To: design team. Subject: motorised toy truck, kick-off

Our customer packs construction sets for a large toy manufacturer, which renews its contract every year. It needs a toy truck with a bonnet and a cab that a child of five or over bolts together, drives, takes apart and builds into something else. Whatever we add must keep its use in next year's builds. Plan for 100,000 sets a year.

The truck must fit the customer's existing sets:
- 9 mm holes on a 30 mm grid
- bolts and 13.5 mm square nuts with an 8.5 mm thread of 2.5 mm pitch
- a driver for 5.8 mm square sockets
- an 8 mm axle with two lengthwise grooves, 3.6 mm wide and 4.2 mm apart at their floors

In other builds the same drive turns a propeller on that axle, at 200 to 350 rpm.

Targets:
- Built size at most 230 mm long, 165 mm wide and 170 mm high, to suit the display tray.
- At most 500 g with cells.
- Two AA cells, 3 V, a motor of about 1 W, and 3 hours of running.
- 0.4 to 0.6 m/s on a hard floor, forwards and backwards, and up a ramp of 1 in 10.
- A child leans on the back: 150 N straight down on the frame over the rear wheels, with no damage.
- The cab gives way if a child falls on it and comes back, yet doesn't droop in play.
- Held wheels with the switch on must not make anything dangerously hot.
- Indoor use. EN 71-1 and EN IEC 62115 apply.

Our works has press shop, machining, plastics moulding, printing, welding, soldering and packing. Regular suppliers cover castings, springs, extrusions, motors, electronics, rubber, textiles and fasteners.

**Design reasoning**

**What a floor, a ramp and a leaning child ask**

At the 500 g limit the truck weighs 4.9 N. A 1 in 10 ramp takes 0.49 N and rolling drag, at 5 % of the weight, about 0.25 N, so the tyres must pull 0.74 N. The leaning child is the strength case: 150 N over the rear axle, or 75 N on each rear wheel. At the deck's edge, 32 mm off centre, it puts 116 N on the nearer one.

**Four pitches between the axles**

The grid allows a wheelbase of 90, 120 or 150 mm. With 120 mm the truck runs from the battery housing, 48.5 mm behind the rear axle, to the nose bolt 160 mm in front of it: 208.5 mm. Another pitch makes 238.5 mm, over the limit. One pitch less puts the motor box's side bolts 30 mm from the rear axle, behind a tyre of 34 mm radius, where a driver reaches them only with the wheel off.

Two five-hole side beams, 64 mm apart inside, and a four-hole centre beam tie the rear wheels, the motor box and the front axle together. They are ABS, 20 mm wide and 3 mm thick.

**Two housings and a lead**

Motor and cells could share one housing. The motor box is 90 mm long without its nose, and a cell bay takes another 53 mm. In line that is 143 mm, longer than the wheelbase, and every other build would have to find room for it in one piece. So the motor box lies between the beams, and the cells sit in a separate capsule, 37 mm across and 90 mm long, behind the cab. It lies across the truck: lengthwise, with its front in the same place, it would make the truck about 260 mm long.

**Fifty to one in a flat box**

At 0.5 m/s a 68 mm tyre turns at 140 rpm. A 3 V motor of frame size 130 gives 0.7 mN m at 7,000 rpm, so the ratio must be about 50. A worm does that in one stage, but at some 45 % efficiency it leaves 0.0007 x 51 x 0.45 / 0.034 = 0.47 N, too little for the ramp.

I use a crown gear and two spur stages of module 0.5: 29/10 x 33/9 x 48/10 = 51. At 75 % efficiency the axle gets 0.027 N m, or 0.79 N at the tyres. Stalled on fresh cells it gets 0.085 N m.

Acetal gears run on PA6 ones, so no pair is of one plastic. Two 1.5 mm steel pins carry the crown and idler gears. The last gear has a keyed sleeve, and the child pushes the axle through it. Its face teeth drive a socket in the box's nose at twice axle speed, for the propeller.

All six bolt sockets of the box are blind, so no bolt or grit gets through them to the gears.

**Rear wheels that bolt the frame together**

A second grooved axle is the obvious choice at the rear. Its wheels stand 23.2 mm outside the beams, so it would bend with 75 x 23.2 = 1,740 N mm. Across its grooves the section modulus is about 24 mm³, which gives 73 MPa, more than acetal's yield. Moved in to 14 mm, as at the front, they would still put 44 MPa on it.

Instead each wheel snaps onto its own acetal pin, a 9 mm tube with a 3.6 mm bore at its root. There 75 x 20.7 / 70 = 22 MPa. The pin's thread also clamps the side beam to the deck. Prying over the 13.5 mm flange pulls the nut with 1,740 / 6.75 = 258 N, or 400 N when the wheel carries 116 N.

The deck's ears take this bending. A web ties them together, each has a gusset, and a 3 mm haunch fills each bend. I estimate 17 MPa there, or 26 MPa beside a wheel that carries 116 N.

**Front wheels that come off by hand**

Each front wheel slides onto the axle and is kept by an acetal collar, whose two fingers click into notches in the grooves. Three lugs on the collar turn the hub, and three keys on each hub half turn the tyre. A collar should hold about 20 N, to be tested.

The tyre is hollow TPE. Two hub halves, cemented through it, trap its beads.

**Threads that leave a plain mould**

A full thread inside 21 nuts would need unscrewing cores. A ridge of 330 degrees can be formed by two plain pins that meet along it. I expect it to hold about 400 N, enough for the 258 N at the rear pins but with nothing to spare at 400 N. The pins must get a wider flange, which isn't in the model yet. The bolts are ABS with a cored shank, in four lengths.

**A cab that gives**

Soft strips, 2.8 mm thick, form the cab's sides, the pillars and the bonnet. In TPE of about 20 MPa the cab would droop twelve times as far as in LDPE of 250 MPa, where I expect about 1 mm. Hence LDPE.

One flat strip for all places would need only one mould, but bending it would load its bolts in every build. I mould each strip in its bent shape. That takes four moulds with side cores, which I could accept, but not strips that miss the grid and suit few other builds. Before release, flat LDPE strips with holes every 30 mm must replace them, and the cab's, whose lower ends now hang free, must be bolted to the frame there or they would spring straight. The holes are now 47 and 35.5 mm apart, so each strip's number of holes, its course and the places of its brackets have still to be worked out. The flat strips' pull on the bolts and the cab's return after a fall must be tested. The model still has the strips moulded in their bent shapes, with the lower ends of the cab's free.

**Cells, switch and a stalled motor**

A two-pole slide switch on a small board reverses the motor and stops it in the middle. A resettable fuse on the board guards against a short.

Held wheels draw 3 / (2.3 + 1.1) = 0.88 A, which the board's fuse, holding 1.1 A, lets pass. So a second fuse is glued to the motor's can. It trips at 1 A when cold but at 0.6 A at 65 °C, and I expect the stalled motor to heat it to that point.

The two-core lead leaves the capsule through a moulded grommet, runs down behind the deck and under its web, and plugs into the rear of the motor box. The lid needs a screwdriver, and its M2.5 screw is captive and runs in a brass insert. A ribbon lifts out the cells.

**Moulding 100,000 sets**

At this volume every plastic piece is injection moulded. Beams and plates part at mid-thickness. Brackets with upright legs need slides for the holes in those legs. Box and capsule are split along their axes so that their contents can be laid in. Cell contacts are stamped from 0.25 mm spring steel and then nickel plated. Motor, switch, fuses, lead connectors, screws, gear pins and insert are bought.

**Building and changing cells**

We deliver wheels, motor box and capsule assembled. The child bolts links and side beams to the box, then adds deck, centre beam, capsule and U bracket, and plugs in the lead. Bonnet and cab are built apart and bolted on. The axle and wheels follow, and the cells go in last, from behind the pillars. Eight tapping screws open both housings for repair.

**Check against the brief**

- Volume: the processes suit it, but mould cavities and machine hours, as for 2.1 million nuts a year, must be worked out.
- Size: met, 208.5 x 148 x 151.3 mm over bolt heads and axle ends, against 230 x 165 x 170 mm.
- Mass: I estimate 450 g against 500 g. The pieces have to be added up, and the truck weighed.
- Supply: met, two AA cells, 3 V, 1 W motor.
- Running time: 0.35 A for 3 hours takes 1.05 Ah, about half of what an alkaline AA gives. To be tested.
- Speed: not shown yet. The motor's rated 7,000 rpm would give 0.49 m/s both ways, but at 0.35 A the supply's 1.1 ohms leave about 5,800 rpm, or 0.40 m/s, right on the lower limit. The speed at the floor's lighter load must be worked out, then tested as the cells run down.
- Ramp: to be tested. On paper the pull is 0.79 N, against 0.74 N at 500 g and 0.66 N at 450 g, but it rests on the gears' 75 % efficiency. Grip is the weaker point: I expect only about a third of the weight on the driven front wheels as the truck climbs forwards, so a dusty ramp may let them slip. The axle loads must be worked out before release and, if need be, weight moved forwards.
- 150 N at the back: the pins hold, with at most 34 MPa against acetal's yield of about 65 MPa. The nuts need the pins' wider flange, and the deck's stress at its bolt holes must be worked out. The tyres will flatten, and the whole path is to be tested. The bonnet isn't rated for this load, because the grooved front axle is much weaker than the rear pins.
- Cab: both its give and its droop are to be tested.
- Held wheels: to be tested on fresh and part-used cells.
- Existing sets: met in the 9 mm holes, 8.5 mm thread, 5.8 mm sockets and 8 mm grooved axle, and in the 30 mm grid of beams, plates and motor box. Missed for the grid along the soft strips, whose holes are further apart, until the flat ones replace them.
- Use in next year's builds: met for beams, bolts, wheels and both housings. Missed in part for the soft strips, whose moulded bends suit few other shapes.
- Propeller: met on paper at 3 V and the motor's rated load, 226 rpm against 200 to 350 rpm. To be tested as the cells run down.
- EN 71-1 and EN IEC 62115, for indoor use: to be tested.
- Building and taking apart by a child of five: to be tested, above all the rear wheels' snaps.

There is no steering, suspension or brake; gear friction stops the truck. The rear wheels run plastic on plastic and will wear.

design.py (build123d, millimetres) builds the pieces and their assembly, and ends with product, the parts list, where each made piece names the folder of its shop programs. Its other words: bodies: what moves as one, the first standing still; joins: how the copies of a body hold; joints: a tree, each at 0 in the pose drawn; holds_by: the pair that keeps a setting, or hand, or load; flexible: thin and springy; stops: copies that meet at the end of a range; couples: gears, screws, belts and cables; rolls: how it runs on the floor; cables: drawn only; order: each copy with the way it comes from, and how far; show: about six seconds of the product at work; set: formed after fitting; along: threaded on before the wire is fixed; yearly: how many are made in a year; spec: the ratings, loads, sizes and flows of such a product; turn: leaves its place by turning; drives: what moves each axis. Part 1 of 3:

FILE: design.py
"""A truck bolted together from a motorised construction kit. x points forwards from the rear axle, y to its left."""
import functools
import math

from build123d import *


# ---------------------------------------------------------------- the kit's standard sizes
PITCH = 30
HOLE_D = 9
WIDTH = 20  # beams, links, brackets and the ends of the soft strips
WALL = 3  # light grey pieces
EDGE_R, MOUTH_R = 0.7, 0.5  # outer edges; mouths of holes and slots
DRAFT = 0.6
CORNER_R, ROOT_R, RIB_ROOT_R = 1, 0.75, 0.5  # inside corners of the thin-walled mouldings: upright, at a floor, at a rib's root
RING_D, RING_W, RING_DEPTH = 17.6, 0.6, 0.2  # the line round each hole
RECESS_D, RECESS_DEPTH = 12.4, 0.3
SLOT_L, SLOT_W, SLOT_STEP, POCKET_DEPTH = 11, 4.4, 6.2, 1
PLATE_T, PLATE_R, PLATE_SLOT_L, PLATE_SLOT_W = 3.5, 10, 9.6, 3.2
TRIANGLE_H = PITCH * math.sin(math.radians(60))
LEG = 14.5  # from a bracket's outer face to the hole in its other leg
BEND_R, SEAT_DEPTH, SEAT_PLAY, RIB_END = 2.5, 1, 0.15, 4
SEAT_WALL, RIB_START = WALL - SEAT_DEPTH, WALL + 1 - LEG
CAB_FLAT, CAB_LEG, CAB_ANGLE, CAB_WIDTH = 30, 13, 45, 18

THREAD_D, THREAD_PITCH, THREAD_DEPTH, CREST, TIP_L = 8.5, 2.5, 1, 0.8, 0.5
THREAD_BORE, RIDGE_TURN, THREAD_PLAY = 8.8, 330, 0.24  # a nut has one turn of thread, which leaves a plain mould and bears 400 N
HEAD_D, HEAD_H, HEAD_R, HEAD_RIBS, RIB_DEPTH = 14.2, 5.5, 1.2, 60, 0.1
SOCKET, SOCKET_DEPTH = 5.8, 4
BOLT_CORE_D = 3.2  # keeps the shank's wall even
SHORT, MEDIUM, LONG, EXTRA_LONG = 13, 18, 22, 32
NUT, NUT_H, NUT_R, LEAD_IN = 13.5, 5.5, 2.2, 0.5
SPACER_D, SPACER_H, THIN_SPACER_H = 13, 5.5, 2.5
WASHER_D, WASHER_H = 20, 5

# ---------------------------------------------------------------- wheels
TYRE_R, SHOULDER_R, SHOULDER_Z, BULGE_R, BULGE_Z = 34, 33.2, 11, 26, 12.5
TYRE_WALL, BEAD_Z, BEAD_GRIP, BEAD_KEY_W, BEAD_KEY_H = 2.2, 7.8, 0.35, 2.4, 0.8
HOLLOW_R = 30.6  # the bead stretches by less than half as the tyre is stripped off its core
TREADS, TREAD_W, TREAD_DEPTH, TREAD_FROM, TREAD_FOOT_R = 18, 5.4, 1, 1.8, 30
HUB_R, HUB_HALF, FLANGE_T, DISH_R, DISH_SAG = 21.8, 11.4, 1.6, 17.6, 1
BARREL_R, WEB_T = 20.8, 1.4
HUB_RING_R, HUB_RING_T, HUB_RING_Z, BOSS_R, BOSS_Z = 10.4, 1.2, 6.5, 5.8, 8
SPOKES, SPOKE_ANGLE, RIB_T, RIB_GAP = 3, 64, 1, 2
PEG_D, PEG_L, PEG_R, PEG_ANGLE, PEG_PLAY = 2.8, 4, 14.7, 12, 0.15
AXLE_D, AXLE_L, GROOVE_W, AXLE_WEB, NOTCH_R, NOTCH_DEPTH, NOTCH_STEP, NOTCHES = 8, 148, 3.6, 4.2, 1.1, 0.6, 3, 10
RUN = 0.3  # play of a moulded running fit, on the diameter
PLAY = 0.2  # play of a moulded seat, across it
BARB_D, BARB_W, BARB_Z, PIN_END_Z, PIN_BORE, SPLIT_W, SPLIT_L, PIN_FLANGE_T = 9, 4, 4, 6.2, 4.2, 2.8, 7.4, 2.5
WINDOW_L, WINDOW_ROOT_W, WINDOW_END_W, WINDOW_ROOT_R, WINDOW_END_R = 6, 5, 5.8, 2, 0.8  # behind its mouth the split widens
BARB_ENTRY, BARB_HOLD = 30, 45  # a rear wheel goes on with about 30 N and comes off with 50
COLLAR_D, COLLAR_T, COLLAR_SKIRT, LUG_L = 21, 2.4, 1.8, 4
FINGER_W, FINGER_ROOT, FINGER_SLIT = 3.2, 6.4, 1
FINGER_L, FINGER_T, FINGER_TIP_T, FINGER_CATCH, FINGER_CREST = 7.2, 1.3, 0.9, 0.45, 0.5
FINGER_ENTRY, FINGER_HOLD = 35, 55  # a collar goes on with about 10 N and comes off with 20

# ---------------------------------------------------------------- where things stand in this build
AXLE_Z, WHEELBASE = TYRE_R, 4 * PITCH
BEAM_Y = 32  # inner faces of the side beams
FLOAT = 0.5  # end play of a front wheel
FRONT_Y = BEAM_Y + WALL + SPACER_H + FLOAT + BOSS_Z
REAR_Y = 58.2
FRONT_TURN, REAR_TURN, TREAD_TURN = 58, 116, 4
DECK_Z, DECK_HALF = 49.5, 25
GUSSET_T, GUSSET_W, TIE_DEPTH, HAUNCH = 2.4, 4.5, 14, 3  # under the deck, between its ears: 150 N on the rear wheels gives about 17 MPa
FOOT_T, FOOT_BOSS_H, FOOT_BOSS_D = 3, 1, 13
U_Z = DECK_Z + FOOT_T + FOOT_BOSS_H
U_HALF, EAR_BOSS_H = 29.5, 2.5
LINK_ANGLE = 60
LINK_X, LINK_Z = 2 * PITCH + PITCH * math.cos(math.radians(LINK_ANGLE)), AXLE_Z + PITCH * math.sin(math.radians(LINK_ANGLE))
BONNET_Z, NOSE_X = 69, 136.5  # underside of the bonnet plate and top of the nose bracket; the bolt through that bracket
ROOF_X, ROOF_Z = -11, 142.3
CAB_X, CAB_TOP, CAB_BOTTOM = 49, 138, 77

# Soft strips: all four are one five-hole horseshoe, 165 between its end holes in steps of 47, 35.5, 35.5 and 47.
# Rows run across each as it is bent, from a point of its inner edge to one of its outer edge, on the right side.
STRIP_T, STRIP_EDGE_R, FLAT_R, BLEND_R, STEPS = 2.8, 0.9, 7.5, 22, 6
STRIP_RECESS, STRIP_SPLAY = 0.15, 0.6  # shallow rims and the splay of the yellow strips' legs let them leave the core
CAB_ROWS = [((21, -25, 134), (32, -9, 141)), ((41, -30, 125), (56, -20, 137)), ((51, -38, 116), (70, -34, 124)), ((54, -41, 105), (74, -42, 107)),
            ((52, -36, 95), (72, -32, 89)), ((41, -27, 87), (59, -19, 78)), ((27, -20, 82), (40, -13, 67))]
CAB_TAIL, CAB_TAIL_YAW, CAB_TAIL_RISE = (7, -18, 71), 13, 18  # its lower end hangs free over a bolt head inside the U bracket
PILLAR_ROWS = [((-13, -30, 86), (2, -32, 99)), ((-20, -22, 104), (-10, -29, 119)), ((-27, -13, 113), (-24, -18, 133))]
PILLAR_LEAN, PILLAR_MIDDLE = 12, (11, 10)
BONNET_ROWS = [((95, -32, 72), (106, -33, 55)), ((111, -23, 77), (126, -34, 69)), ((122, -11, 75), (140, -21, 75))]
BONNET_RISE, BONNET_MIDDLE = 1, (12, 10)

# ---------------------------------------------------------------- motor box: x from the front axle, y up, z to the right
BOX_REAR, BOX_FRONT, BOX_HALF_H, BOX_HALF_W, BOX_WALL, BOX_R = -75, 15, 14.5, 15, 1.5, 1
NOSE_R, NOSE_END, NOSE_RIB_R, NOSE_RIB_T = 7.7, 29, 10.2, 2
MOUNTS = (-2 * PITCH, -PITCH)
MOUNT_D, MOUNT_THREAD_Z, MOUNT_RIB_T, MOUNT_RIB_H = 12.4, 20, 1.2, 4
MOUNT_Z = BEAM_Y - WALL - SPACER_H
NOSE_BLEND = 2.5
LUG_Y, LUG_OUT, LUG_H, LUG_W, LUG_HOLE = 4, 4, 4.4, 7, 2.4
# All six bolt sockets are blind. Each floor lies 0.5 or more beyond the tip of its bolt and bears 500 N, more than the thread
MOUNT_FOOT_Z, MOUNT_WAIST, WELL_Z, PAD_Z, PAD_D = 13, 3, 12.4, 10.6, 15.4  # on the sides
DIRECTOR_R, DIRECTOR_H, WELD_PLAY = 5.2, 0.4, 0.1  # the ridge on a socket boss's foot that melts in welding; the boss's play in its recess
FLOORS_Y, FLOOR_T, CAGE_T = (5, 6), 1.6, 1.2  # under the nuts on top
BOX_SCREWS = [(11.2, 10.6), (11.2, -10.6), (-45, 10.5), (-71, -10.5)]
SCREW_D, SCREW_L, SCREW_PILOT, SCREW_CLEAR, SCREW_BORE, SCREW_BOSS, SCREW_TUBE = 2.2, 16, 1.8, 2.5, 4.6, 5.2, 7  # ISO 7049 ST2.2
BOX_SCREW_SEAT, RIB = -9.5, 1.2
PILOTS, PILOT_D, PILOT_L, PILOT_BOSS = [(-17.5, 11), (-71.3, 11)], 2, 6, 4.6  # they meet 2 mm before any pin or journal does
PILOT_PLAY, PILOT_SIDE_PLAY, SLOT_TRAVEL = 0.3, 0.1, 0.5  # round the front pilot; across the rear one's slot; along a slot
# With all play taken up and the mouldings 0.05 off, the contact ratios are 1.24 (crown), 1.23 (idler) and 1.18 (output)
MODULE, PRESSURE_ANGLE, BACKLASH, SHIFT = 0.5, 20, 0.14, 0.3
MOTOR_TEETH, CROWN_TEETH, CROWN_PINION, IDLER_TEETH, IDLER_PINION, OUTPUT_TEETH, FACE_TEETH, SOCKET_TEETH = 10, 29, 9, 33, 10, 48, 36, 18
FACE_IN, FACE_OUT, FACE_ADDENDUM, CROWN_DISC = 0.3, 0.9, 0.35, 1.5  # face teeth reach so far inside and outside their pitch circle, and past the pinion's
MOTOR_Y, IDLER_Y = -4.3, -3.5
IDLER_X = -math.sqrt((MODULE * (IDLER_PINION + OUTPUT_TEETH) / 2) ** 2 - IDLER_Y**2)
CROWN_X = IDLER_X - math.sqrt((MODULE * (CROWN_PINION + IDLER_TEETH) / 2) ** 2 - (IDLER_Y - MOTOR_Y) ** 2)
GEAR_PIN_D, GEAR_PIN_L, GEAR_PLAY, GEAR_HUB_D, PIN_BOSS_D = 1.5, 22, 0.2, 3.8, 4.4
GEAR_BORE, PIN_PRESS, PIN_GRIP, PIN_PLAY, PIN_FUNNEL, THRUST_GAP = 1.6, 0.02, 5, 0.02, 0.6, 0.05  # the teeth push the crown gear onto its left boss, and it meshes fully there
GEAR_PINS = [(CROWN_X, MOTOR_Y, -11), (IDLER_X, IDLER_Y, -9)]  # their left ends
GEARS_FROM, IDLER_FROM, IDLER_TO, CROWN_TO, OUTPUT_TO = -6, 0.2, 2.9, 7.2, 10
SLEEVE_D, SLEEVE_END, KEY_L, BEARING_D, BEARING_FROM = 11, 14.3, 8, 14, 10.6
SHOULDER_D, SLEEVE_RIGHT = 13.6, 13.9  # on the right a shoulder takes the output gear's thrust, and the sleeve's end stands free with its gate
IDLER_BOSS_D = 4  # in the left shell; it rises past the crown gear's disc to the middle of the idler's face
PROP_D, PROP_NECK_D, PROP_DEPTH = 12, 10.4, 10
MOTOR_X, MOTOR_D, MOTOR_FLAT, MOTOR_L, SHAFT_D, SHAFT_L = -39, 20, 15, 25, 2, 9.5  # motor of frame size 130
MOTOR_NOSE, MOTOR_TAIL, TAG_Z, PINION_L = (6, 1.6), (10, 2), 7.5, 5
PINION_PRESS = 0.03  # 1.5 % of strain and 35 MPa round the bore; the shaft's knurl keys it
FUSE_X, FUSE_D, FUSE_T = -45, 8, 3
JACK_Y, JACK_W, JACK_H, JACK_L, JACK_RIM, PLUG_OUT, JACK_PITCH = -4, 7.4, 5, 6, 0.8, 8, 2.5  # the plug passes under the deck's bolt and is gripped from below
RATIO = CROWN_TEETH / MOTOR_TEETH * IDLER_TEETH / CROWN_PINION * OUTPUT_TEETH / IDLER_PINION

# ---------------------------------------------------------------- battery capsule: x and z from its axis, y as on the truck
CAPSULE_X, CAPSULE_Z, CAPSULE_R, CAPSULE_WALL = -PITCH, U_Z + LEG, 18.5, 1.6
BARREL_FROM, BARREL_TO, CAPSULE_END, STAND_FROM = -26, 28, -43.5, -20
END_RING_D, END_RING_H, END_BORE = 15, 1, 9.6
LID_FROM, LID_TO, LID_Z, SEAM, LID_TAB_W, LID_SCREW_Y, LID_SEAT_Z = -21.7, 29.7, 9.4, 0.2, 8.4, 36, 11
TONGUE_W, TONGUE_L = 8, 2
NOTCH_Y, NOTCH_W, NOTCH_H = -34.6, 3.6, 3
FOOT_NICK = (-8, 3, 1.2)  # in the foot's front edge: where, how wide, how deep
FOOT_RELIEF = 1  # beside the stand the foot begins so far in front of it, where the mould's halves shut on a slope
CELL_D, CELL_L, CELL_PIP, CELL_X = 14.3, 50.3, (5.1, 1.2), 7.35  # IEC LR6
BAY_Y = (LID_FROM + LID_TO) / 2
SADDLE_Y, BAY_R = 15, 7.4
CONTACT_T, CONTACT_W, CONTACT_TOP, CONTACT_FOOT, CONTACT_STAND, HOLDER_TOP = 0.25, 11, 10, 7, 1.5, 5.5
LEAF_W, LEAF_SLIT, LEAF_ROOT, LEAF_TIP, LEAF_ANGLE, LEAF_R, LEAF_STOP_Z = 4.4, 0.8, 7.5, 2, 10, 1, -2
SLIT_END, SLIT_R = LEAF_ROOT + 0.6, 0.3  # the slits beside a leaf end round, past its bend
TAG_W, TAG_H, TAG_HOLE = 2.6, 2.8, 1.1
PLATE_Y = CELL_L / 2 + CONTACT_STAND  # from the middle of the bay to a contact's face
SWITCH_Y, SWITCH_L, SWITCH_W, SWITCH_H, SWITCH_THROW, LEVER, LEVER_H = -30.5, 13, 3.6, 3.5, 2, 1.5, 3
KNOB_D, KNOB_W, KNOB_TOP, KNOB_SLOT = 4.6, 3.8, 20, (9.2, 4.4)
KNOB_FOOT_W, KNOB_FOOT_T = 6.8, 1.2
BOARD_Z, BOARD_T, BOARD_FROM, BOARD_TO, BOARD_WIDE, BOARD_NARROW = 6.2, 1, -25.6, -37.4, 27, 18
KNOB_Z = BOARD_Z + BOARD_T + SWITCH_H + RUN
SPIGOT_D, SPIGOT_H = 4.7, 1
NEAR_SCREW, FAR_SCREW, NEAR_SEAT_Z, FAR_SEAT_Z = (9.6, SWITCH_Y), (7.5, 38.5), -3.3, -9
# The lid's screw is captive, as EN IEC 62115 asks: a toothed washer rides on its neck under the lid. It runs in a brass insert
LID_SEAT_T, LID_SCREW_D, LID_SCREW_PITCH, LID_SCREW_L, LID_SCREW_HEAD, NECK_D, NECK_L = 1.5, 2.5, 0.45, 8, (4.5, 1.8), 1.8, 4.5
RETAINER_D, RETAINER_BORE, RETAINER_T, INSERT_D, INSERT_L, INSERT_BOSS = 4.8, 1.85, 0.25, 3.5, 4, 7.2
LID_SCREW_Z = LID_SEAT_Z + LID_SEAT_T
INSERT_Z, RETAINER_Z = LID_SCREW_Z - NECK_L, LID_SEAT_Z - 2 * RETAINER_T
CORE_D, LEAD_Z, GROMMET_T, GROMMET_LIP = 1, 1.4, 1.3, 1.1  # the lead leaves by the notch
RIBBON_W, RIBBON_T, RIBBON_LAP = 10, 0.15, 27  # the lap in degrees of the shell
BUSH_D, BUSH_L, BUSH_FLANGE, BUSH_FLANGE_T, BUSH_FLANGE_AT = 11, 6, 12, 1.4, 3

BASE = (Align.CENTER, Align.CENTER, Align.MIN)
TAN_DRAFT = math.tan(math.radians(DRAFT))


# ================================================================ features that many pieces share
def disc(d, x=0, y=0):
    with BuildSketch(mode=Mode.PRIVATE) as sketch:
        with Locations((x, y)):
            Circle(d / 2)
    return sketch.sketch


def patch(x0, x1, y0, y1, radius=0):
    with BuildSketch(mode=Mode.PRIVATE) as sketch:
        with Locations(((x0 + x1) / 2, (y0 + y1) / 2)):
            if radius:
                RectangleRounded(abs(x1 - x0), abs(y1 - y0), radius)
            else:
                Rectangle(abs(x1 - x0), abs(y1 - y0))
    return sketch.sketch


def polygon(*corners):
    return Face(Wire.make_polygon([(x, y, 0) for x, y in corners]))


def sector(r0, r1, start, end):
    middle = (start + end) / 2
    with BuildSketch(mode=Mode.PRIVATE) as sketch:
        Circle(r1)
        Circle(r0, mode=Mode.SUBTRACT)
        Polygon((0, 0), *[polar(2 * r1, a) for a in (start, middle, end)], align=None, mode=Mode.INTERSECT)
    return sketch.sketch


def polar(radius, angle):
    return radius * math.cos(math.radians(angle)), radius * math.sin(math.radians(angle))


def prism(outline, z0, z1, mode=Mode.ADD, draft=0, plane=Plane.XY):
    """The outline, extruded from height z0 to z1 of a plane. With draft it narrows toward z1."""
    way = plane.z_dir * math.copysign(1, z1 - z0)
    faces = [face if face.normal_at().dot(way) > 0 else -face for face in (plane.offset(z0) * outline).faces()]
    return extrude(faces, amount=abs(z1 - z0), dir=way, taper=draft, mode=mode)


def post(d, x, y, z0, z1, mode=Mode.ADD, draft=DRAFT, plane=Plane.XY):
    """A round boss or cored hole, d across at z0, that narrows toward z1."""
    start = Plane(plane.from_local_coords((x, y, z0)), x_dir=plane.x_dir, z_dir=plane.z_dir * math.copysign(1, z1 - z0))
    length = abs(z1 - z0)
    solid = Solid.make_cone(d / 2, d / 2 - length * math.tan(math.radians(draft)), length, start) if draft else Solid.make_cylinder(d / 2, length, start)
    return solid if mode == Mode.PRIVATE else add(solid, mode=mode)


def rounded(outline, radius, where=lambda corner: True):
    """The outline with those of its corners rounded."""
    face = outline.face()
    return face.fillet_2d(radius, face.vertices().filter_by(where))


def pocket(outline, mouth, floor, radius=ROOT_R):
    """A drafted pocket whose walls run into its floor with a radius."""
    core = prism(outline, 0, abs(floor - mouth), Mode.PRIVATE, DRAFT).solid()
    core = core.fillet(radius, core.edges().group_by(Axis.Z)[-1])
    add(Pos(0, 0, mouth) * (core if floor > mouth else core.mirror(Plane.XY)), mode=Mode.SUBTRACT)


def nearest(shapes, *point):
    return shapes.sort_by_distance(point)[0]


def turned(*corners, mode=Mode.ADD):
    """A profile of (radius, z), revolved about Z."""
    return revolve(Plane.XZ * polygon(*corners), Axis.Z, mode=mode)


def ring_lines(places, height, plane=Plane.XY):
    """The line round each hole of a face that looks up (height over 0) or down."""
    with BuildSketch(mode=Mode.PRIVATE) as rings:
        with Locations(*places):
            Circle(RING_D / 2)
            Circle(RING_D / 2 - RING_W, mode=Mode.SUBTRACT)
    prism(rings.sketch, height, height + (-RING_DEPTH if height > 0 else RING_DEPTH), Mode.SUBTRACT, plane=plane)


def pierce(part, places, slots, thickness):
    """Bolt holes and slots with rounded mouths, and the line round each hole."""
    for x, y in places:
        post(HOLE_D, x, y, 0, thickness, Mode.SUBTRACT, draft=0)
    prism(slots, 0, thickness, Mode.SUBTRACT)
    levels = part.faces().filter_by(Plane.XY).sort_by(Axis.Z)
    fillet([edge for face in (levels[0], levels[-1]) for wire in face.inner_wires() for edge in wire.edges()], MOUTH_R)
    for height in (0, thickness):
        ring_lines(places, height)


def nut_seat(width):
    """The channel inside a bracket's leg that keeps a nut from turning; x points to the leg's free end."""
    half = NUT / 2 + SEAT_PLAY
    mouth = half + (half + RIB_END) * TAN_DRAFT
    return polygon((-half, -half), (RIB_END, -mouth), (RIB_END, -width), (width, -width), (width, width), (RIB_END, width), (RIB_END, mouth), (-half, half))


def leg_inside(face, depth, start):
    """The plane that lies so deep under a leg's outer face at x = start. A leg that hangs straight down thins from there, for draft."""
    lean = DRAFT if abs(face.z_dir.Z) < 0.01 else 0
    return Plane(face.location * Pos(start, 0, -depth) * Rot(0, -lean, 0) * Pos(-start, 0, 0))


def seat_floor(face):
    return leg_inside(face, SEAT_WALL, -NUT / 4)


def finish_legs(part, faces, width=WIDTH):
    """Rounds off a bracket's legs and the edge of its outer side, and gives each leg a hole and a nut seat. The faces' z points outward."""
    for face in faces:
        prism(disc(width) & patch(0, width, -width, width), 0, -WALL, plane=face)
    planes = [Plane.XY, *faces]
    flats = [f for f in part.faces().filter_by(GeomType.PLANE) if any(f.normal_at().dot(p.z_dir) > 0.999 and abs((f.center() - p.origin).dot(p.z_dir)) < 0.001 for p in planes)]
    bends = [f for f in part.faces().filter_by(GeomType.CYLINDER) if abs(f.radius - BEND_R) < 0.001]
    edges = [edge for f in flats + bends for edge in f.edges()]
    fillet([edge for edge in edges if sum(edge.is_same(other) for other in edges) == 1], EDGE_R)
    for face in faces:
        prism(patch(RIB_START, width, -width, width), 0, -0.5, Mode.SUBTRACT, plane=leg_inside(face, WALL, RIB_START))
        prism(nut_seat(width), 0, -SEAT_DEPTH - 0.2, Mode.SUBTRACT, plane=seat_floor(face))
        post(HOLE_D, 0, 0, 0, -WALL, Mode.SUBTRACT, draft=0, plane=face)


def bent_strip(path, width, plane):
    """A bracket between its end holes: a wall to the right of the path of its outer face, with rounded bends."""
    with BuildSketch(mode=Mode.PRIVATE) as section:
        outer = [Vector(*p) for p in path]
        sides = [(b - a).normalized().cross(Vector(0, 0, 1)) for a, b in zip(outer, outer[1:])]
        mitres = [sides[0], *[(a + b) / (1 + a.dot(b)) for a, b in zip(sides, sides[1:])], sides[-1]]
        inner = [p + m * WALL for p, m in zip(outer, mitres)]
        add(polygon(*[(p.X, p.Y) for p in outer + inner[::-1]]))
        for corners, radius in ((outer, BEND_R), (inner, 0.5)):
            fillet([v for v in section.vertices() if any((Vector(v) - p).length < 0.01 for p in corners[1:-1])], radius)
    prism(section.sketch, -width / 2, width / 2, plane=plane)


# ================================================================ beams, plates and brackets
def beam(holes, pockets=True):
    with BuildPart() as part:
        with BuildSketch():
            with Locations(((holes - 1) * PITCH / 2, 0)):
                SlotCenterToCenter((holes - 1) * PITCH, WIDTH)
        extrude(amount=WALL)
        fillet(part.edges().filter_by(Plane.XY), EDGE_R)
        between = [(k + 0.5) * PITCH for k in range(holes - 1)]
        if pockets:
            with BuildSketch(Plane.XY, Plane.XY.offset(WALL - POCKET_DEPTH)):
                with Locations(*[(x, side * SLOT_STEP) for x in between for side in (-1, 1)]):
                    SlotOverall(SLOT_L, SLOT_W)
            extrude(amount=POCKET_DEPTH, mode=Mode.SUBTRACT)
        with BuildSketch(mode=Mode.PRIVATE) as slots:
            with Locations(*[(x, 0) for x in between]):
                SlotOverall(SLOT_L, SLOT_W)
        pierce(part, [(k * PITCH, 0) for k in range(holes)], slots.sketch, WALL)
    return part.part


def make_side_beam():
    return beam(5)


def make_centre_beam():
    return beam(4)


def make_link():
    return beam(2, pockets=False)


def plate(corners, more_holes=()):
    with BuildPart() as part:
        with BuildSketch():
            Polygon(*corners, align=None)
            offset(amount=PLATE_R)
        extrude(amount=PLATE_T)
        fillet(part.edges().filter_by(Plane.XY), EDGE_R)
        with BuildSketch(mode=Mode.PRIVATE) as slots:
            for (x0, y0), (x1, y1) in zip(corners, corners[1:] + corners[:1]):
                with Locations(((x0 + x1) / 2, (y0 + y1) / 2)):
                    SlotOverall(PLATE_SLOT_L, PLATE_SLOT_W, rotation=math.degrees(math.atan2(y1 - y0, x1 - x0)))
        pierce(part, [*corners, *more_holes], slots.sketch, PLATE_T)
    return part.part


def make_roof_plate():
    return plate([(x * PITCH / 2, y * PITCH / 2) for x, y in ((-1, -1), (1, -1), (1, 1), (-1, 1))], [(0, 0)])


def make_triangle_plate():
    return plate([(0, 0), (TRIANGLE_H, -PITCH / 2), (TRIANGLE_H, PITCH / 2)])


def ear_faces(half, drop):
    """The outer faces of two ears that hang from z = 0."""
    return [Plane((0, side * half, -drop), x_dir=(0, 0, -1), z_dir=(0, side, 0)) for side in (-1, 1)]


ANGLE_FACES = [Plane((0, 0, 0), x_dir=(-1, 0, 0), z_dir=(0, 0, 1)), Plane((LEG, 0, -LEG), x_dir=(0, 0, -1), z_dir=(1, 0, 0))]
U_FACES = ear_faces(U_HALF, LEG)
DECK_FACES = ear_faces(BEAM_Y, DECK_Z - AXLE_Z)
CAB_OUT, CAB_DOWN = polar(1, CAB_ANGLE)
CAB_FACES = [Plane((0, side * (CAB_FLAT / 2 + CAB_LEG * CAB_OUT), -CAB_LEG * CAB_DOWN), x_dir=(0, side * CAB_OUT, -CAB_DOWN), z_dir=(0, side * CAB_DOWN, CAB_OUT)) for side in (-1, 1)]
BASE_HOLES = [(0, -PITCH / 2), (0, PITCH / 2)]


def make_angle_bracket():
    with BuildPart() as part:
        bent_strip([(0, 0), (LEG, 0), (LEG, -LEG)], WIDTH, Plane.XZ)
        finish_legs(part, ANGLE_FACES)
        for face in ANGLE_FACES:
            ring_lines([(0, 0)], WALL, face.offset(-WALL))
    return part.part


def make_u_bracket():
    with BuildPart() as part:
        bent_strip([(-U_HALF, -LEG), (-U_HALF, 0), (U_HALF, 0), (U_HALF, -LEG)], WIDTH, Plane.YZ)
        finish_legs(part, U_FACES)
        for face in U_FACES:
            post(RING_D, 0, 0, 0, EAR_BOSS_H, plane=face)
            post(HOLE_D, 0, 0, 0, EAR_BOSS_H, Mode.SUBTRACT, draft=0, plane=face)
            prism(disc(RING_D - 3) - disc(HOLE_D + 2.6), EAR_BOSS_H, 0.5, Mode.SUBTRACT, plane=face)  # cored out
        for x, y in BASE_HOLES:
            post(HOLE_D, x, y, 0, -WALL, Mode.SUBTRACT, draft=0)
            post(HEAD_D + 0.6, x, y, -SEAT_WALL, -WALL, Mode.SUBTRACT, draft=0)  # seat of a bolt's head
    return part.part


def make_deck():
    drop = DECK_Z - AXLE_Z
    front_holes = [(PITCH, k * PITCH / 2) for k in (-1, 0, 1)]
    with BuildPart() as part:
        with BuildSketch() as outline:
            add(patch(0, PITCH + WIDTH / 2, -DECK_HALF, DECK_HALF))
            fillet(outline.vertices().group_by(Axis.X)[-1], WIDTH / 2)
        extrude(amount=-WALL)
        bent_strip([(-BEAM_Y, -drop), (-BEAM_Y, 0), (BEAM_Y, 0), (BEAM_Y, -drop)], WIDTH, Plane.YZ)  # the ears carry the side beams
        finish_legs(part, DECK_FACES)
        half = NUT / 2 + SEAT_PLAY
        # The ears carry the rear wheels. A web ties them together behind, each has a gusset in front, and a haunch fills its bend
        ear, foot, web_x = BEAM_Y - WALL, -drop - 2, half + 0.3
        tie = polygon(*[(side * y, z) for side in (-1, 1) for y, z in ((ear + 1, -1), (ear + 1, foot), (ear - 2, foot), (PITCH / 2, -TIE_DEPTH))[::side]])
        webs = [prism(tie, -web_x, -web_x - GUSSET_T, Mode.PRIVATE, plane=Plane.YZ)]
        for side in (-1, 1):
            gusset = polygon(*[(side * y, z) for y, z in ((ear + 1, -1), (ear + 1, foot), (ear - 1, foot), (ear - GUSSET_W, -TIE_DEPTH), (ear - GUSSET_W - 0.3, -1))])
            webs.append(prism(gusset, web_x, web_x + GUSSET_T, Mode.PRIVATE, plane=Plane.YZ))
            haunch = polygon(*[(side * y, z) for y, z in ((ear + 1, -1), (ear + 1, -WALL - HAUNCH - 1), (ear - HAUNCH - 2, -1))])
            prism(haunch, -web_x - 1, web_x + 1, plane=Plane.YZ)
        for way in (-1, 1):
            drafted = prism(patch(way * web_x, way * (web_x + GUSSET_T), -BEAM_Y, BEAM_Y), 0, foot - 1, Mode.PRIVATE, DRAFT)
            add([web & drafted for web in webs if web.center().X * way > 0])
        for x, y in BASE_HOLES:  # seats and ribs underneath keep the nuts from turning
            prism(patch(x - half, x + half, y - half, y + half, 1), -SEAT_WALL, -WALL, Mode.SUBTRACT)
        for way in (-1, 1):
            prism(patch(PITCH + way * half, PITCH + way * (half + RIB), -half, half), -WALL, -WALL - RIB, draft=DRAFT)
        for x, y in front_holes + BASE_HOLES:
            post(HOLE_D, x, y, 0, -WALL, Mode.SUBTRACT, draft=0)
        for x, y in front_holes[::2]:
            post(RECESS_D, x, y, 0, -RECESS_DEPTH, Mode.SUBTRACT, draft=0)
        ring_lines(front_holes[::2], WALL, Plane.XY.offset(-WALL))
    return part.part


def make_cab_bracket():
    right, left = [(face.origin.Y, face.origin.Z) for face in CAB_FACES]
    half = NUT / 2 + SEAT_PLAY
    with BuildPart() as part:
        bent_strip([right, (-CAB_FLAT / 2, 0), (CAB_FLAT / 2, 0), left], CAB_WIDTH, Plane.YZ)
        finish_legs(part, CAB_FACES, CAB_WIDTH)
        prism(patch(-half, half, -half, half, 1), -SEAT_WALL, -WALL, Mode.SUBTRACT)
        post(HOLE_D, 0, 0, 0, -WALL, Mode.SUBTRACT, draft=0)
        post(RECESS_D, 0, 0, 0, -RECESS_DEPTH, Mode.SUBTRACT, draft=0)
    return part.part


# ================================================================ bolts, nuts and spacers
def threaded_shank(length):
    """The kit's trapezoidal thread, from z = 0 down. Its crest starts at the x axis, and it ends in a plain tip."""
    wound, crest_r, root_r, half = length - TIP_L, THREAD_D / 2, THREAD_D / 2 - THREAD_DEPTH, 180 * CREST / THREAD_PITCH
    with BuildSketch(Plane.XY.offset(-wound).rotated((0, 0, -360 * wound / THREAD_PITCH)), mode=Mode.PRIVATE) as section:
        with BuildLine():
            ThreePointArc(*[polar(crest_r, side * half) for side in (-1, 0, 1)])
            ThreePointArc(*[polar(root_r, 180 + side * half) for side in (-1, 0, 1)])
            for side in (-1, 1):
                ThreePointArc(polar(crest_r, side * half), polar((crest_r + root_r) / 2, side * 90), polar(root_r, side * (180 - half)))
        make_face()
    add(Solid.extrude_linear_with_rotation(section.sketch.face(), (0, 0, -wound), (0, 0, wound), 360 * wound / THREAD_PITCH))
    post(2 * root_r - 0.2, 0, 0, -wound, -length, draft=20)


def threaded_hole(middle, z0, z1):
    """A bore from z0 to z1 of a plane, with one turn of thread whose middle lies on the plane's x axis."""
    for end in (z0, z1):
        post(THREAD_BORE, 0, 0, 0, end, Mode.SUBTRACT, -DRAFT, middle)
    root_r, slope = THREAD_D / 2 - THREAD_DEPTH, (THREAD_PITCH / 2 - CREST) / THREAD_DEPTH
    tip_r, foot_r, rise = THREAD_BORE / 2 - THREAD_DEPTH, THREAD_BORE / 2 + 0.15, THREAD_PITCH * RIDGE_TURN / 360
    half = lambda r: (CREST - THREAD_PLAY) / 2 + slope * (r - root_r)
    profile = Plane.XZ * polygon((tip_r, -half(tip_r)), (foot_r, -half(foot_r)), (foot_r, half(foot_r)), (tip_r, half(tip_r)))
    ridge = sweep(profile, Edge.make_helix(THREAD_PITCH, rise, foot_r), is_frenet=True, mode=Mode.PRIVATE)
    add(middle.location * Pos(0, 0, -rise / 2) * Rot(0, 0, -RIDGE_TURN / 2) * ridge)


def bolt(length):
    plain_r = HEAD_D / 2 - RIB_DEPTH - 0.05
    with BuildPart() as part:
        post(2 * plain_r, 0, 0, 0, HEAD_H)
        fillet(part.edges().sort_by(Axis.Z)[-1], HEAD_R)
        ribs = polygon(*[polar(HEAD_D / 2 - RIB_DEPTH * (k % 2), 180 * k / HEAD_RIBS) for k in range(2 * HEAD_RIBS)])
        loft([ribs, Pos(0, 0, HEAD_H - HEAD_R - 0.2) * ribs.scale(0.993)], ruled=True)
        turned((THREAD_D / 2 + 0.1, 0), (HEAD_D, 0), (HEAD_D, 2 * TAN_DRAFT * (HEAD_D - THREAD_D / 2)), mode=Mode.SUBTRACT)  # draft under the head
        threaded_shank(length)
        prism(patch(-SOCKET / 2, SOCKET / 2, -SOCKET / 2, SOCKET / 2, 0.6), HEAD_H, HEAD_H - SOCKET_DEPTH, Mode.SUBTRACT, draft=1)
        post(BOLT_CORE_D, 0, 0, HEAD_H - SOCKET_DEPTH, 2 - length, Mode.SUBTRACT)
    return part.part


def make_short_bolt():
    return bolt(SHORT)


def make_medium_bolt():
    return bolt(MEDIUM)


def make_long_bolt():
    return bolt(LONG)


def make_extra_long_bolt():
    return bolt(EXTRA_LONG)


def make_nut():
    with BuildPart() as part:
        for z in (0, NUT_H):
            prism(patch(-NUT / 2, NUT / 2, -NUT / 2, NUT / 2, NUT_R), NUT_H / 2, z)
        fillet(part.edges().filter_by(Plane.XY), 0.5)
        threaded_hole(Plane.XY.offset(NUT_H / 2), -NUT_H / 2, NUT_H / 2)
        for face_z, inward in ((0, 1), (NUT_H, -1)):
            post(THREAD_BORE + 2 * LEAD_IN, 0, 0, face_z, face_z + inward * (LEAD_IN + 0.1), Mode.SUBTRACT, 45)
    return part.part


def spacer_ring(height):
    with BuildPart() as part:
        Cylinder(SPACER_D / 2, height, align=BASE)
        Hole(HOLE_D / 2)
        chamfer(part.edges().filter_by(GeomType.CIRCLE), 0.3)
    return part.part


def make_spacer():
    return spacer_ring(SPACER_H)


def make_thin_spacer():
    return spacer_ring(THIN_SPACER_H)


AXLE_SPACER_L = BEAM_Y - BOX_HALF_W - 1 - PLAY


def make_axle_spacer():
    """On the front axle, between the motor box and a side beam: it takes a sideways knock on the wheel off the beam's end"""
    middle = AXLE_SPACER_L / 2
    with BuildPart() as part:
        for end in (0, AXLE_SPACER_L):
            post(SPACER_D, 0, 0, middle, end)
            post(HOLE_D, 0, 0, middle, end, Mode.SUBTRACT, -DRAFT)
        chamfer([edge for edge in part.edges().filter_by(GeomType.CIRCLE) if abs(edge.center().Z - middle) > 1], 0.3)
    return part.part


def make_washer():
    with BuildPart() as part:
        Cylinder(WASHER_D / 2, WASHER_H, align=BASE)
        fillet(part.edges().filter_by(GeomType.CIRCLE), EDGE_R)
        Hole(HOLE_D / 2)
        prism(disc(WASHER_D - 3.4) - disc(HOLE_D + 3.4), 0, WASHER_H / 2, Mode.SUBTRACT)  # cored out
    return part.part


# ================================================================ soft strips
# They are of LDPE (250 MPa): the cab, 0.5 N at 55 mm from its one bolt, sinks about 1 mm.
def smooth_rail(points, first_way, last_way):
    """STEPS points from each given point to the next, on a smooth curve."""
    p = [Vector(q) for q in points]
    ways = [first_way * (p[1] - p[0]).length, *[(b - a) / 2 for a, b in zip(p, p[2:])], last_way * (p[-1] - p[-2]).length]
    places = [(k, i / STEPS) for k in range(len(p) - 1) for i in range(STEPS)] + [(len(p) - 2, 1)]
    return [p[k] * ((1 + 2 * t) * (1 - t) ** 2) + ways[k] * (t * (1 - t) ** 2) + p[k + 1] * (t * t * (3 - 2 * t)) + ways[k + 1] * (t * t * (t - 1)) for k, t in places]


def stations(seats, rows):
    """The strip's course, as (plane across it, width). Seats are planes in the middle of its thickness, x along it, z outward; a bolt presses it flat there."""
    first, last = seats[0], seats[-1]
    hand = math.copysign(WIDTH / 2, (Vector(rows[0][1]) - Vector(rows[0][0])).dot(first.y_dir))
    rails = [smooth_rail([first.origin + first.y_dir * hand * side, *[row[k] for row in rows], last.origin + last.y_dir * hand * side], first.x_dir, last.x_dir) for k, side in enumerate((-1, 1))]
    pairs = []
    for a, b in zip(*rails):
        middle = (a + b) / 2
        for seat in seats:
            f = min(max((BLEND_R - (middle - seat.origin).length) / (BLEND_R - FLAT_R), 0), 1)
            a, b = [p - seat.z_dir * ((p - seat.origin).dot(seat.z_dir) * f * f * (3 - 2 * f)) for p in (a, b)]
        pairs.append((a, b) if hand > 0 else (b, a))
    middles = [(a + b) / 2 for a, b in pairs]
    ways = [first.x_dir, *[b - a for a, b in zip(middles, middles[2:])], last.x_dir]
    return [(Plane(middle, x_dir=b - a, z_dir=(b - a).cross(way.cross(b - a))), (b - a).length) for (a, b), middle, way in zip(pairs, middles, ways)]


def hole_seats(seats, course):
    """All five holes: at the seats, and between them at every second row."""
    free = [Plane(across.origin, x_dir=-across.z_dir, z_dir=across.y_dir) for across, _ in course[:: 2 * STEPS]]
    return [next((seat for seat in seats if (seat.origin - hole.origin).length < FLAT_R), hole) for hole in free]


def band(course, thickness, edge_r):
    with BuildPart() as part:
        sections = [across * patch(-width / 2, width / 2, -thickness / 2, thickness / 2, edge_r).face() for across, width in course]
        loft(sections)
        for (across, width), way in ((course[0], -1), (course[-1], 1)):
            half = (patch(-width / 2, width / 2, -thickness / 2, thickness / 2, edge_r) & patch(0, width, -thickness, thickness)).face()
            revolve(across * half, Axis(across.origin, across.y_dir * -way), 180)
    return part.part


def soft_strip(seats, rows, plain):
    """The holes listed as plain have no rim on the inner face, where a link, ear or nut covers it"""
    course = stations(seats, rows)
    core = band([(across, width + 1) for across, width in course], STRIP_T - 2 * STRIP_RECESS, 0)
    with BuildPart() as part:
        add(band(course, STRIP_T, STRIP_EDGE_R))
        for k, seat in enumerate(hole_seats(seats, course)):
            rims = prism(disc(RECESS_D) + (disc(RING_D) - disc(RING_D - 2 * RING_W)), 0 if k in plain else -2 * STRIP_T, 2 * STRIP_T, Mode.PRIVATE, plane=seat)
            add(rims - core, mode=Mode.SUBTRACT)
            post(HOLE_D, 0, 0, -2 * STRIP_T, 2 * STRIP_T, Mode.SUBTRACT, draft=0, plane=seat)
    return part.part


def horseshoe(end, rows, middle, widths):
    """Seats and rows of a strip that is bolted by both ends and by its middle, whose y points to its outer edge."""
    flip = lambda p: (tuple(p)[0], -tuple(p)[1], tuple(p)[2])
    across = (middle.origin - middle.y_dir * widths[0], middle.origin + middle.y_dir * widths[1])
    other_end = Plane(flip(end.origin), x_dir=-Vector(flip(end.x_dir)), z_dir=flip(end.z_dir))
    return [end, middle, other_end], [*rows, across, *[(flip(a), flip(b)) for a, b in rows[::-1]]]


def tilted(origin, x_dir, z_dir, angle):
    return Plane(origin, x_dir=Vector(x_dir).rotate(Axis((0, 0, 0), z_dir), angle), z_dir=z_dir)


UPPER_CAB, LOWER_CAB = Location((CAB_X, 0, CAB_TOP)), Location((CAB_X, 0, CAB_BOTTOM), (0, 180, 0))
CAB_LEGS = [[Plane(place * face.location) for face in CAB_FACES] for place in (UPPER_CAB, LOWER_CAB)]
SPLAY_GAP = round(WIDTH / 2 * math.tan(math.radians(STRIP_SPLAY)), 1)
STRIP_Y, LEG_T = BEAM_Y + SPLAY_GAP + STRIP_T / 2, SPLAY_GAP + STRIP_T
TAIL_OUT = Vector(0, -1, 0).rotate(Axis.Z, CAB_TAIL_YAW)
CAB_STRIP = ([Plane((ROOF_X + PITCH / 2, -PITCH / 2, ROOF_Z - THIN_SPACER_H - STRIP_T / 2), x_dir=(1, 0, 0), z_dir=(0, 0, 1)), *[legs[0].offset(STRIP_T / 2) for legs in CAB_LEGS],
              tilted(CAB_TAIL, TAIL_OUT.cross(Vector(0, 0, 1)), TAIL_OUT, -CAB_TAIL_RISE)], CAB_ROWS)
PILLAR_STRIP = horseshoe(tilted((0, -STRIP_Y, U_Z + LEG), (0, 0, 1), Vector(0, -1, 0).rotate(Axis.Z, -STRIP_SPLAY), PILLAR_LEAN), PILLAR_ROWS,
                         Plane((ROOF_X - LEG - THIN_SPACER_H - STRIP_T / 2, 0, ROOF_Z - LEG), x_dir=(0, -1, 0), z_dir=(-1, 0, 0)), PILLAR_MIDDLE)
BONNET_STRIP = horseshoe(tilted((LINK_X, -STRIP_Y, LINK_Z), (1, 0, 0), Vector(0, -1, 0).rotate(Axis.X, -STRIP_SPLAY), BONNET_RISE), BONNET_ROWS,
                         Plane((NOSE_X, 0, BONNET_Z + WASHER_H + STRIP_T / 2), x_dir=(0, -1, 0), z_dir=(0, 0, 1)), BONNET_MIDDLE)


@functools.cache
def make_right_cab_strip():
    return soft_strip(*CAB_STRIP, plain=[0])


def make_left_cab_strip():
    with BuildPart() as part:
        add(make_right_cab_strip())
        mirror(about=Plane.XZ, mode=Mode.REPLACE)
    return part.part


def make_pillar_strip():
    return soft_strip(*PILLAR_STRIP, plain=[0, 4])


def make_bonnet_strip():
    return soft_strip(*BONNET_STRIP, plain=[0, 4])


# ================================================================ wheels and axles
def tyre_section(inset):
    """Crown and side walls down to the hub's barrel, inset from the skin."""
    shoulder, bulge, heel = (SHOULDER_R - inset, SHOULDER_Z - inset), (BULGE_R - inset / 2, BULGE_Z - inset), (BARREL_R - inset, HUB_HALF - inset - 0.3)
    with BuildSketch(mode=Mode.PRIVATE) as section:
        with BuildLine():
            ThreePointArc((shoulder[0], -shoulder[1]), (TYRE_R - inset, 0), shoulder)
            for side in (-1, 1):
                ThreePointArc(*[(r, side * z) for r, z in (shoulder, bulge, heel)])
            Line(heel, (heel[0], -heel[1]))
        make_face()
        fillet(section.vertices().group_by(Axis.X)[-1], 0.8)
    return Plane.XZ * section.sketch


def bead_keys():
    """They turn the tyre with the hub"""
    with BuildSketch(mode=Mode.PRIVATE) as keys:
        with PolarLocations(BARREL_R, SPOKES, 180 / SPOKES):
            Rectangle(2 * BEAD_KEY_H, BEAD_KEY_W)
    return keys.sketch


def make_tyre():
    with BuildPart() as part:
        revolve(tyre_section(0), Axis.Z)
        with BuildSketch(mode=Mode.PRIVATE) as notch:
            with Locations((0, TREAD_FROM + HUB_HALF)):
                SlotOverall(2 * HUB_HALF, TREAD_W, rotation=90)
        places = [Plane.YZ.rotated((180 * (k % 2), 0, 0)).rotated((0, 0, TREAD_TURN + k * 180 / TREADS)) for k in range(2 * TREADS)]
        add([prism(notch.sketch, TREAD_FOOT_R, TYRE_R + 1, Mode.PRIVATE, plane=place) for place in places], mode=Mode.SUBTRACT)
        revolve(tyre_section(TREAD_DEPTH), Axis.Z)  # the floor of the tread's notches
        revolve(tyre_section(TYRE_WALL) & Plane.XZ * patch(0, HOLLOW_R, -BULGE_Z, BULGE_Z), Axis.Z, mode=Mode.SUBTRACT)  # hollow
        post(2 * BARREL_R, 0, 0, -BULGE_Z, BULGE_Z, Mode.SUBTRACT, 0)
        for side in (-1, 1):  # the beads are stretched over the hub's barrel, and its flanges sink into them
            turned(*[(r, side * z) for r, z in ((BARREL_R - BEAD_GRIP, BEAD_Z), (HUB_R + 1, BEAD_Z), (BULGE_R, SHOULDER_Z), (BARREL_R - BEAD_GRIP, SHOULDER_Z))])
            post(2 * HUB_R + 0.2, 0, 0, side * (HUB_HALF - FLANGE_T), side * BULGE_Z, Mode.SUBTRACT, 0)
        prism(bead_keys(), -HUB_HALF, HUB_HALF, Mode.SUBTRACT)
    return part.part

def make_hub_half():
    """Two of these, cemented back to back, make a hub and trap the tyre's beads."""
    flange_z, window = HUB_HALF - FLANGE_T, 180 / SPOKES - SPOKE_ANGLE / 2
    ring_bore = HUB_RING_R - HUB_RING_T
    with BuildPart() as part:
        turned((0, 0), (BARREL_R - 2 * flange_z * TAN_DRAFT, 0), (BARREL_R, flange_z), (HUB_R, flange_z), (HUB_R, HUB_HALF - 0.3), (HUB_R - 0.3, HUB_HALF), (0, HUB_HALF))
        prism(bead_keys(), flange_z, BEAD_Z - 0.5, draft=2)
        with BuildSketch(Plane.XZ) as dish:
            with BuildLine():
                SagittaArc((DISH_R, HUB_HALF), (HUB_RING_R, HUB_RING_Z), DISH_SAG)
                Polyline((HUB_RING_R, HUB_RING_Z), (ring_bore, HUB_RING_Z), (ring_bore - 0.1, WEB_T), (BOSS_R + 0.1, WEB_T), (BOSS_R, BOSS_Z), (0, BOSS_Z), (0, HUB_HALF), (DISH_R, HUB_HALF))
            make_face()
            fillet(dish.vertices().group_by(Axis.Y)[0], ROOT_R)
        revolve(axis=Axis.Z, mode=Mode.SUBTRACT)
        bore_r, barb_r = (AXLE_D + RUN) / 2, (BARB_D + RUN) / 2
        turned((0, 0), (bore_r, 0), (bore_r + BARB_Z * TAN_DRAFT, BARB_Z), (barb_r, BARB_Z), (barb_r + (BOSS_Z - BARB_Z) * TAN_DRAFT, BOSS_Z), (0, BOSS_Z), mode=Mode.SUBTRACT)
        ribs = [prism(patch(BOSS_R - 0.3, ring_bore + 0.3, side * RIB_GAP / 2, side * (RIB_GAP / 2 + RIB_T + 0.1)), WEB_T, HUB_RING_Z - 0.2, Mode.PRIVATE, DRAFT) for side in (-1, 1)]
        with PolarLocations(0, SPOKES):
            add(ribs)
        with BuildSketch(Plane.XZ, mode=Mode.PRIVATE) as vault:
            with BuildLine():
                ceiling = ThreePointArc((DISH_R + 1, flange_z - 0.6), (DISH_R - 2.6, HUB_RING_Z - 0.3), (HUB_RING_R, HUB_RING_Z - 1.8))
                Polyline(ceiling @ 1, (HUB_RING_R, -1), (DISH_R + 1, -1), ceiling @ 0)
            make_face()
        under_dish = revolve(vault.sketch, Axis.Z, mode=Mode.PRIVATE)
        into_dish = Pos(0, 0, 0.3) * under_dish
        for gap in range(0, 360, 360 // SPOKES):
            pocket(rounded(sector(HUB_RING_R + 0.1, DISH_R - 0.1, gap - window, gap + window), ROOT_R), HUB_HALF + 0.1, WEB_T, RIB_ROOT_R)
            # each spoke is hollow behind, with a peg and a socket for the other half
            spoke, tip = gap + 180 / SPOKES, 0.4 - PEG_L
            peg_at, socket_at = polar(PEG_R, spoke - PEG_ANGLE), polar(PEG_R, spoke + PEG_ANGLE)
            plan = rounded(sector(HUB_RING_R + 0.6, DISH_R + 0.9, spoke - SPOKE_ANGLE / 2 + 5, spoke + SPOKE_ANGLE / 2 - 5), 1.5 * CORNER_R)
            hollow = (prism(plan, 0, HUB_HALF, Mode.PRIVATE, DRAFT) & under_dish).solid()
            add(hollow.fillet(RIB_ROOT_R, hollow.edges().filter_by(lambda edge: edge.bounding_box().min.Z > 1)), mode=Mode.SUBTRACT)
            add(post(PEG_D + 2.4, *socket_at, HUB_HALF, 0, Mode.PRIVATE) & into_dish)
            post(PEG_D + PEG_PLAY, *socket_at, 0, HUB_RING_Z - 1, Mode.SUBTRACT)
            add(post(PEG_D + 0.4, *peg_at, HUB_HALF, 0, Mode.PRIVATE) & into_dish)
            post(PEG_D, *peg_at, 0, tip)
            post(PEG_D + 2 * tip * TAN_DRAFT, *peg_at, tip, -PEG_L, draft=40)
    return part.part


def axle_section(play):
    """Round, with a groove on each side; with play, the keyed bore that it slides in."""
    with BuildSketch(mode=Mode.PRIVATE) as section:
        Circle(AXLE_D / 2 + play)
        for side in (-1, 1):
            add(patch(side * (AXLE_WEB / 2 + play), side * AXLE_D, play - GROOVE_W / 2, GROOVE_W / 2 - play), mode=Mode.SUBTRACT)
    return section.sketch


def flank(height, angle):
    """How far along its way a barb's flank runs."""
    return height / math.tan(math.radians(angle))


def make_axle():
    places = [FRONT_Y + BOSS_Z - FINGER_L + (k - 2) * NOTCH_STEP for k in range(NOTCHES)]
    with BuildPart() as part:
        prism(axle_section(0), -AXLE_L / 2, AXLE_L / 2)
        end_r = AXLE_D / 2 - LEAD_IN
        turned((0, -AXLE_L / 2), (end_r, -AXLE_L / 2), (end_r + 1, 1 - AXLE_L / 2), (end_r + 1, AXLE_L / 2 - 1), (end_r, AXLE_L / 2), (0, AXLE_L / 2), mode=Mode.INTERSECT)
        with BuildSketch(Plane.XZ):
            with Locations(*[(side * (AXLE_WEB / 2 + NOTCH_R - NOTCH_DEPTH), end * z) for side in (-1, 1) for end in (-1, 1) for z in places]):
                Circle(NOTCH_R)
        extrude(amount=GROOVE_W / 2, both=True, mode=Mode.SUBTRACT)
    return part.part


def make_collar():
    """Clicks into the axle's notches, and drives the wheel by three curved lugs between the hub's ribs."""
    drop, face = BOSS_Z - HUB_RING_Z - 0.1, AXLE_WEB / 2 + 0.1
    with BuildPart() as part:
        Cylinder(COLLAR_D / 2, COLLAR_T, align=BASE)
        fillet(part.edges().sort_by(Axis.Z)[-1], 0.5)
        prism(disc(COLLAR_D) - disc(COLLAR_D - 2 * COLLAR_SKIRT), 0, -drop)
        post(AXLE_D + RUN, 0, 0, 0, COLLAR_T, Mode.SUBTRACT, draft=0)
        prism(patch(-FINGER_ROOT, FINGER_ROOT, -FINGER_W / 2 - FINGER_SLIT, FINGER_W / 2 + FINGER_SLIT), 0, COLLAR_T, Mode.SUBTRACT)
        with BuildSketch(Plane.XZ) as finger:  # it turns inward along the axle's groove, and springs a barb into a notch
            crest, heel = AXLE_WEB / 2 - FINGER_CATCH, 0.7 * FINGER_CREST - FINGER_L
            toe = heel - FINGER_CREST
            tip = toe - flank(face - crest, FINGER_ENTRY)
            Polygon((face + 0.1, COLLAR_T), (face, heel + flank(face - crest, FINGER_HOLD)), (crest, heel), (crest, toe), (face, tip), (face + FINGER_TIP_T, tip),
                    (face + 0.1 + FINGER_T, 0), (FINGER_ROOT + 1, 0), (FINGER_ROOT + 1, COLLAR_T), align=None)
            fillet(finger.vertices().group_by(Axis.Y)[-1].sort_by(Axis.X)[0], 1)
            fillet(finger.vertices().filter_by(lambda v: abs(v.Y) < 0.01).sort_by(Axis.X)[0], 0.4)
            mirror(about=Plane.YZ)
        extrude(amount=FINGER_W / 2, both=True)
        with BuildSketch(mode=Mode.PRIVATE) as lugs:
            Circle(HUB_RING_R - HUB_RING_T - 0.3)
            Circle(FINGER_ROOT + 0.8, mode=Mode.SUBTRACT)
            with PolarLocations(HUB_RING_R, SPOKES, FRONT_TURN):
                Rectangle(HUB_RING_R, RIB_GAP + 2 * RIB_T + 0.3, mode=Mode.SUBTRACT)
        prism(lugs.sketch, 0, -drop - LUG_L, draft=DRAFT)
    return part.part


PIN_MIDDLE = REAR_Y - BEAM_Y - WALL  # from the side beam to the middle of the wheel
PIN_TIP = PIN_MIDDLE + PIN_END_Z


def make_wheel_pin():
    """Bolts a side beam to the deck; a rear wheel snaps over the two barbs on its split end and turns on it"""
    shoulder, step, neck = PIN_MIDDLE - BOSS_Z - PLAY, PIN_MIDDLE - BARB_Z - 2 * PLAY, PIN_MIDDLE + BARB_Z + PLAY
    r, barb_r, tip_r, root = AXLE_D / 2, BARB_D / 2, AXLE_D / 2 - LEAD_IN, PIN_TIP - SPLIT_L
    with BuildPart() as part:
        prism(patch(-NUT / 2, NUT / 2, -NUT / 2, NUT / 2, NUT_R), 0, PIN_FLANGE_T)
        turned((0, 0), (barb_r, 0), (barb_r, shoulder - PIN_FLANGE_T), (SPACER_D / 2, shoulder - PIN_FLANGE_T), (SPACER_D / 2, shoulder), (barb_r, shoulder),
               (barb_r, step - LEAD_IN), (r, step), (r, PIN_TIP - 2 * LEAD_IN), (tip_r, PIN_TIP), (0, PIN_TIP))
        barb = turned((tip_r, neck), (r, neck), (barb_r, neck + flank(barb_r - r, BARB_HOLD)), (barb_r, PIN_TIP - flank(barb_r - tip_r - 0.2, BARB_ENTRY)),
                      (tip_r + 0.2, PIN_TIP), (tip_r - 0.2, PIN_TIP), mode=Mode.PRIVATE)
        add(barb & prism(patch(-BARB_D, BARB_D, -BARB_W / 2, BARB_W / 2), step, PIN_TIP + 1, Mode.PRIVATE))
        threaded_shank(SHORT)
        post(PIN_BORE, 0, 0, PIN_TIP, 2 - SHORT, Mode.SUBTRACT)
        with BuildSketch(Plane.XZ) as window:  # the pin is a closed tube until just short of the wheel's middle; short tapered legs spring the barbs
            Polygon(*[(side * width / 2, z) for side in (1, -1) for width, z in ((WINDOW_ROOT_W, root), (WINDOW_END_W, root + WINDOW_L))[::side]], align=None)
            fillet(window.vertices().group_by(Axis.Y)[0], WINDOW_ROOT_R)
            fillet(window.vertices().group_by(Axis.Y)[-1], WINDOW_END_R)
            add(patch(-SPLIT_W / 2, SPLIT_W / 2, root + WINDOW_ROOT_R, PIN_TIP))
        extrude(amount=BARB_D, both=True, mode=Mode.SUBTRACT)
    return part.part


# ================================================================ motor box
def half_tooth(teeth, shift, radius):
    """Half the angle that an involute tooth fills at that radius, in radians."""
    pressure = math.radians(PRESSURE_ANGLE)
    involute = lambda angle: math.tan(angle) - angle
    thinner = BACKLASH * (0.25 if shift > 0 else 0.75) / MODULE
    return (math.pi / 2 + 2 * shift * math.tan(pressure) - thinner) / teeth + involute(pressure) - involute(math.acos(min(MODULE * teeth / 2 * math.cos(pressure) / radius, 1)))


def tip_radius(teeth, shift):
    """A wheel's teeth are a tenth longer than standard, so that they stay in mesh when the play is taken up."""
    return MODULE * (teeth / 2 + shift + (1.1 if shift < 0 else 1))


def spur_outline(teeth, shift, turn=0):
    """Involute teeth with profile shift and round roots; one tooth points along the angle turn."""
    root_r, foot_r, tip_r = MODULE * (teeth / 2 + shift - 1.4), MODULE * (teeth / 2 + shift - 1), tip_radius(teeth, shift)
    base_r = MODULE * teeth / 2 * math.cos(math.radians(PRESSURE_ANGLE))
    half = lambda r: math.degrees(half_tooth(teeth, shift, r))
    radii = (foot_r, (max(foot_r, base_r) + tip_r) / 2, tip_r)
    with BuildSketch(mode=Mode.PRIVATE) as outline:
        with BuildLine():
            for k in range(teeth):
                at = turn + 360 * k / teeth
                rise, fall = [polar(r, at - half(r)) for r in radii], [polar(r, at + half(r)) for r in radii[::-1]]
                ThreePointArc(*rise)
                Line(rise[-1], fall[0])
                ThreePointArc(*fall)
                ThreePointArc(fall[-1], polar(root_r, at + 180 / teeth), polar(foot_r, at + 360 / teeth - half(foot_r)))
        make_face()
    return outline.sketch


def crown_root(pinion_teeth, shift):
    """From a pinion's axis to the root of the face teeth that it runs in."""
    return tip_radius(pinion_teeth, shift) + RUN


def crown_teeth(teeth, pinion_teeth, shift, side, turn):
    """Face teeth for a pinion whose axis lies in z = 0; they stand on that side of it. Gives the height of their root."""
    pitch_r, root_z = MODULE * teeth / 2, crown_root(pinion_teeth, shift)
    levels = (MODULE * pinion_teeth / 2 - FACE_ADDENDUM, tip_radius(pinion_teeth, shift))

    def section(radius):
        """At each radius a tooth is that of a rack, whose pitch and pressure angle grow outward."""
        rolling = radius * pinion_teeth / teeth
        slope = math.tan(math.acos(pitch_r * math.cos(math.radians(PRESSURE_ANGLE)) / radius))
        tip, knee = [rolling * (math.pi / pinion_teeth - half_tooth(pinion_teeth, shift, rolling)) - BACKLASH / 2 + (z - rolling) * slope for z in levels]
        corners = [(tip, levels[0]), (knee, levels[1]), (knee + 0.02, root_z)]
        return Plane.YZ.offset(radius) * polygon(*[(way * half, side * z) for way in (-1, 1) for half, z in corners[::way]])

    tooth = loft([section(pitch_r - FACE_IN), section(pitch_r + FACE_OUT)], ruled=True, mode=Mode.PRIVATE)
    with PolarLocations(0, teeth, turn):
        add(tooth)
    return side * root_z


CROWN_D = MODULE * CROWN_TEETH + 2 * FACE_OUT + 0.2
IDLER_BEARING = math.degrees(math.atan2(IDLER_Y - MOTOR_Y, IDLER_X - CROWN_X))  # from the crown gear's pin to the idler's
OUTPUT_BEARING = math.degrees(math.atan2(-IDLER_Y, -IDLER_X))  # from the idler's pin to the axle


def make_motor_pinion():
    with BuildPart() as part:
        prism(spur_outline(MOTOR_TEETH, SHIFT), 0, PINION_L)
        post(SHAFT_D - PINION_PRESS, 0, 0, 0, PINION_L, Mode.SUBTRACT, draft=0)
        post(SHAFT_D + 0.5, 0, 0, 0, 0.4, Mode.SUBTRACT, 45)
    return part.part
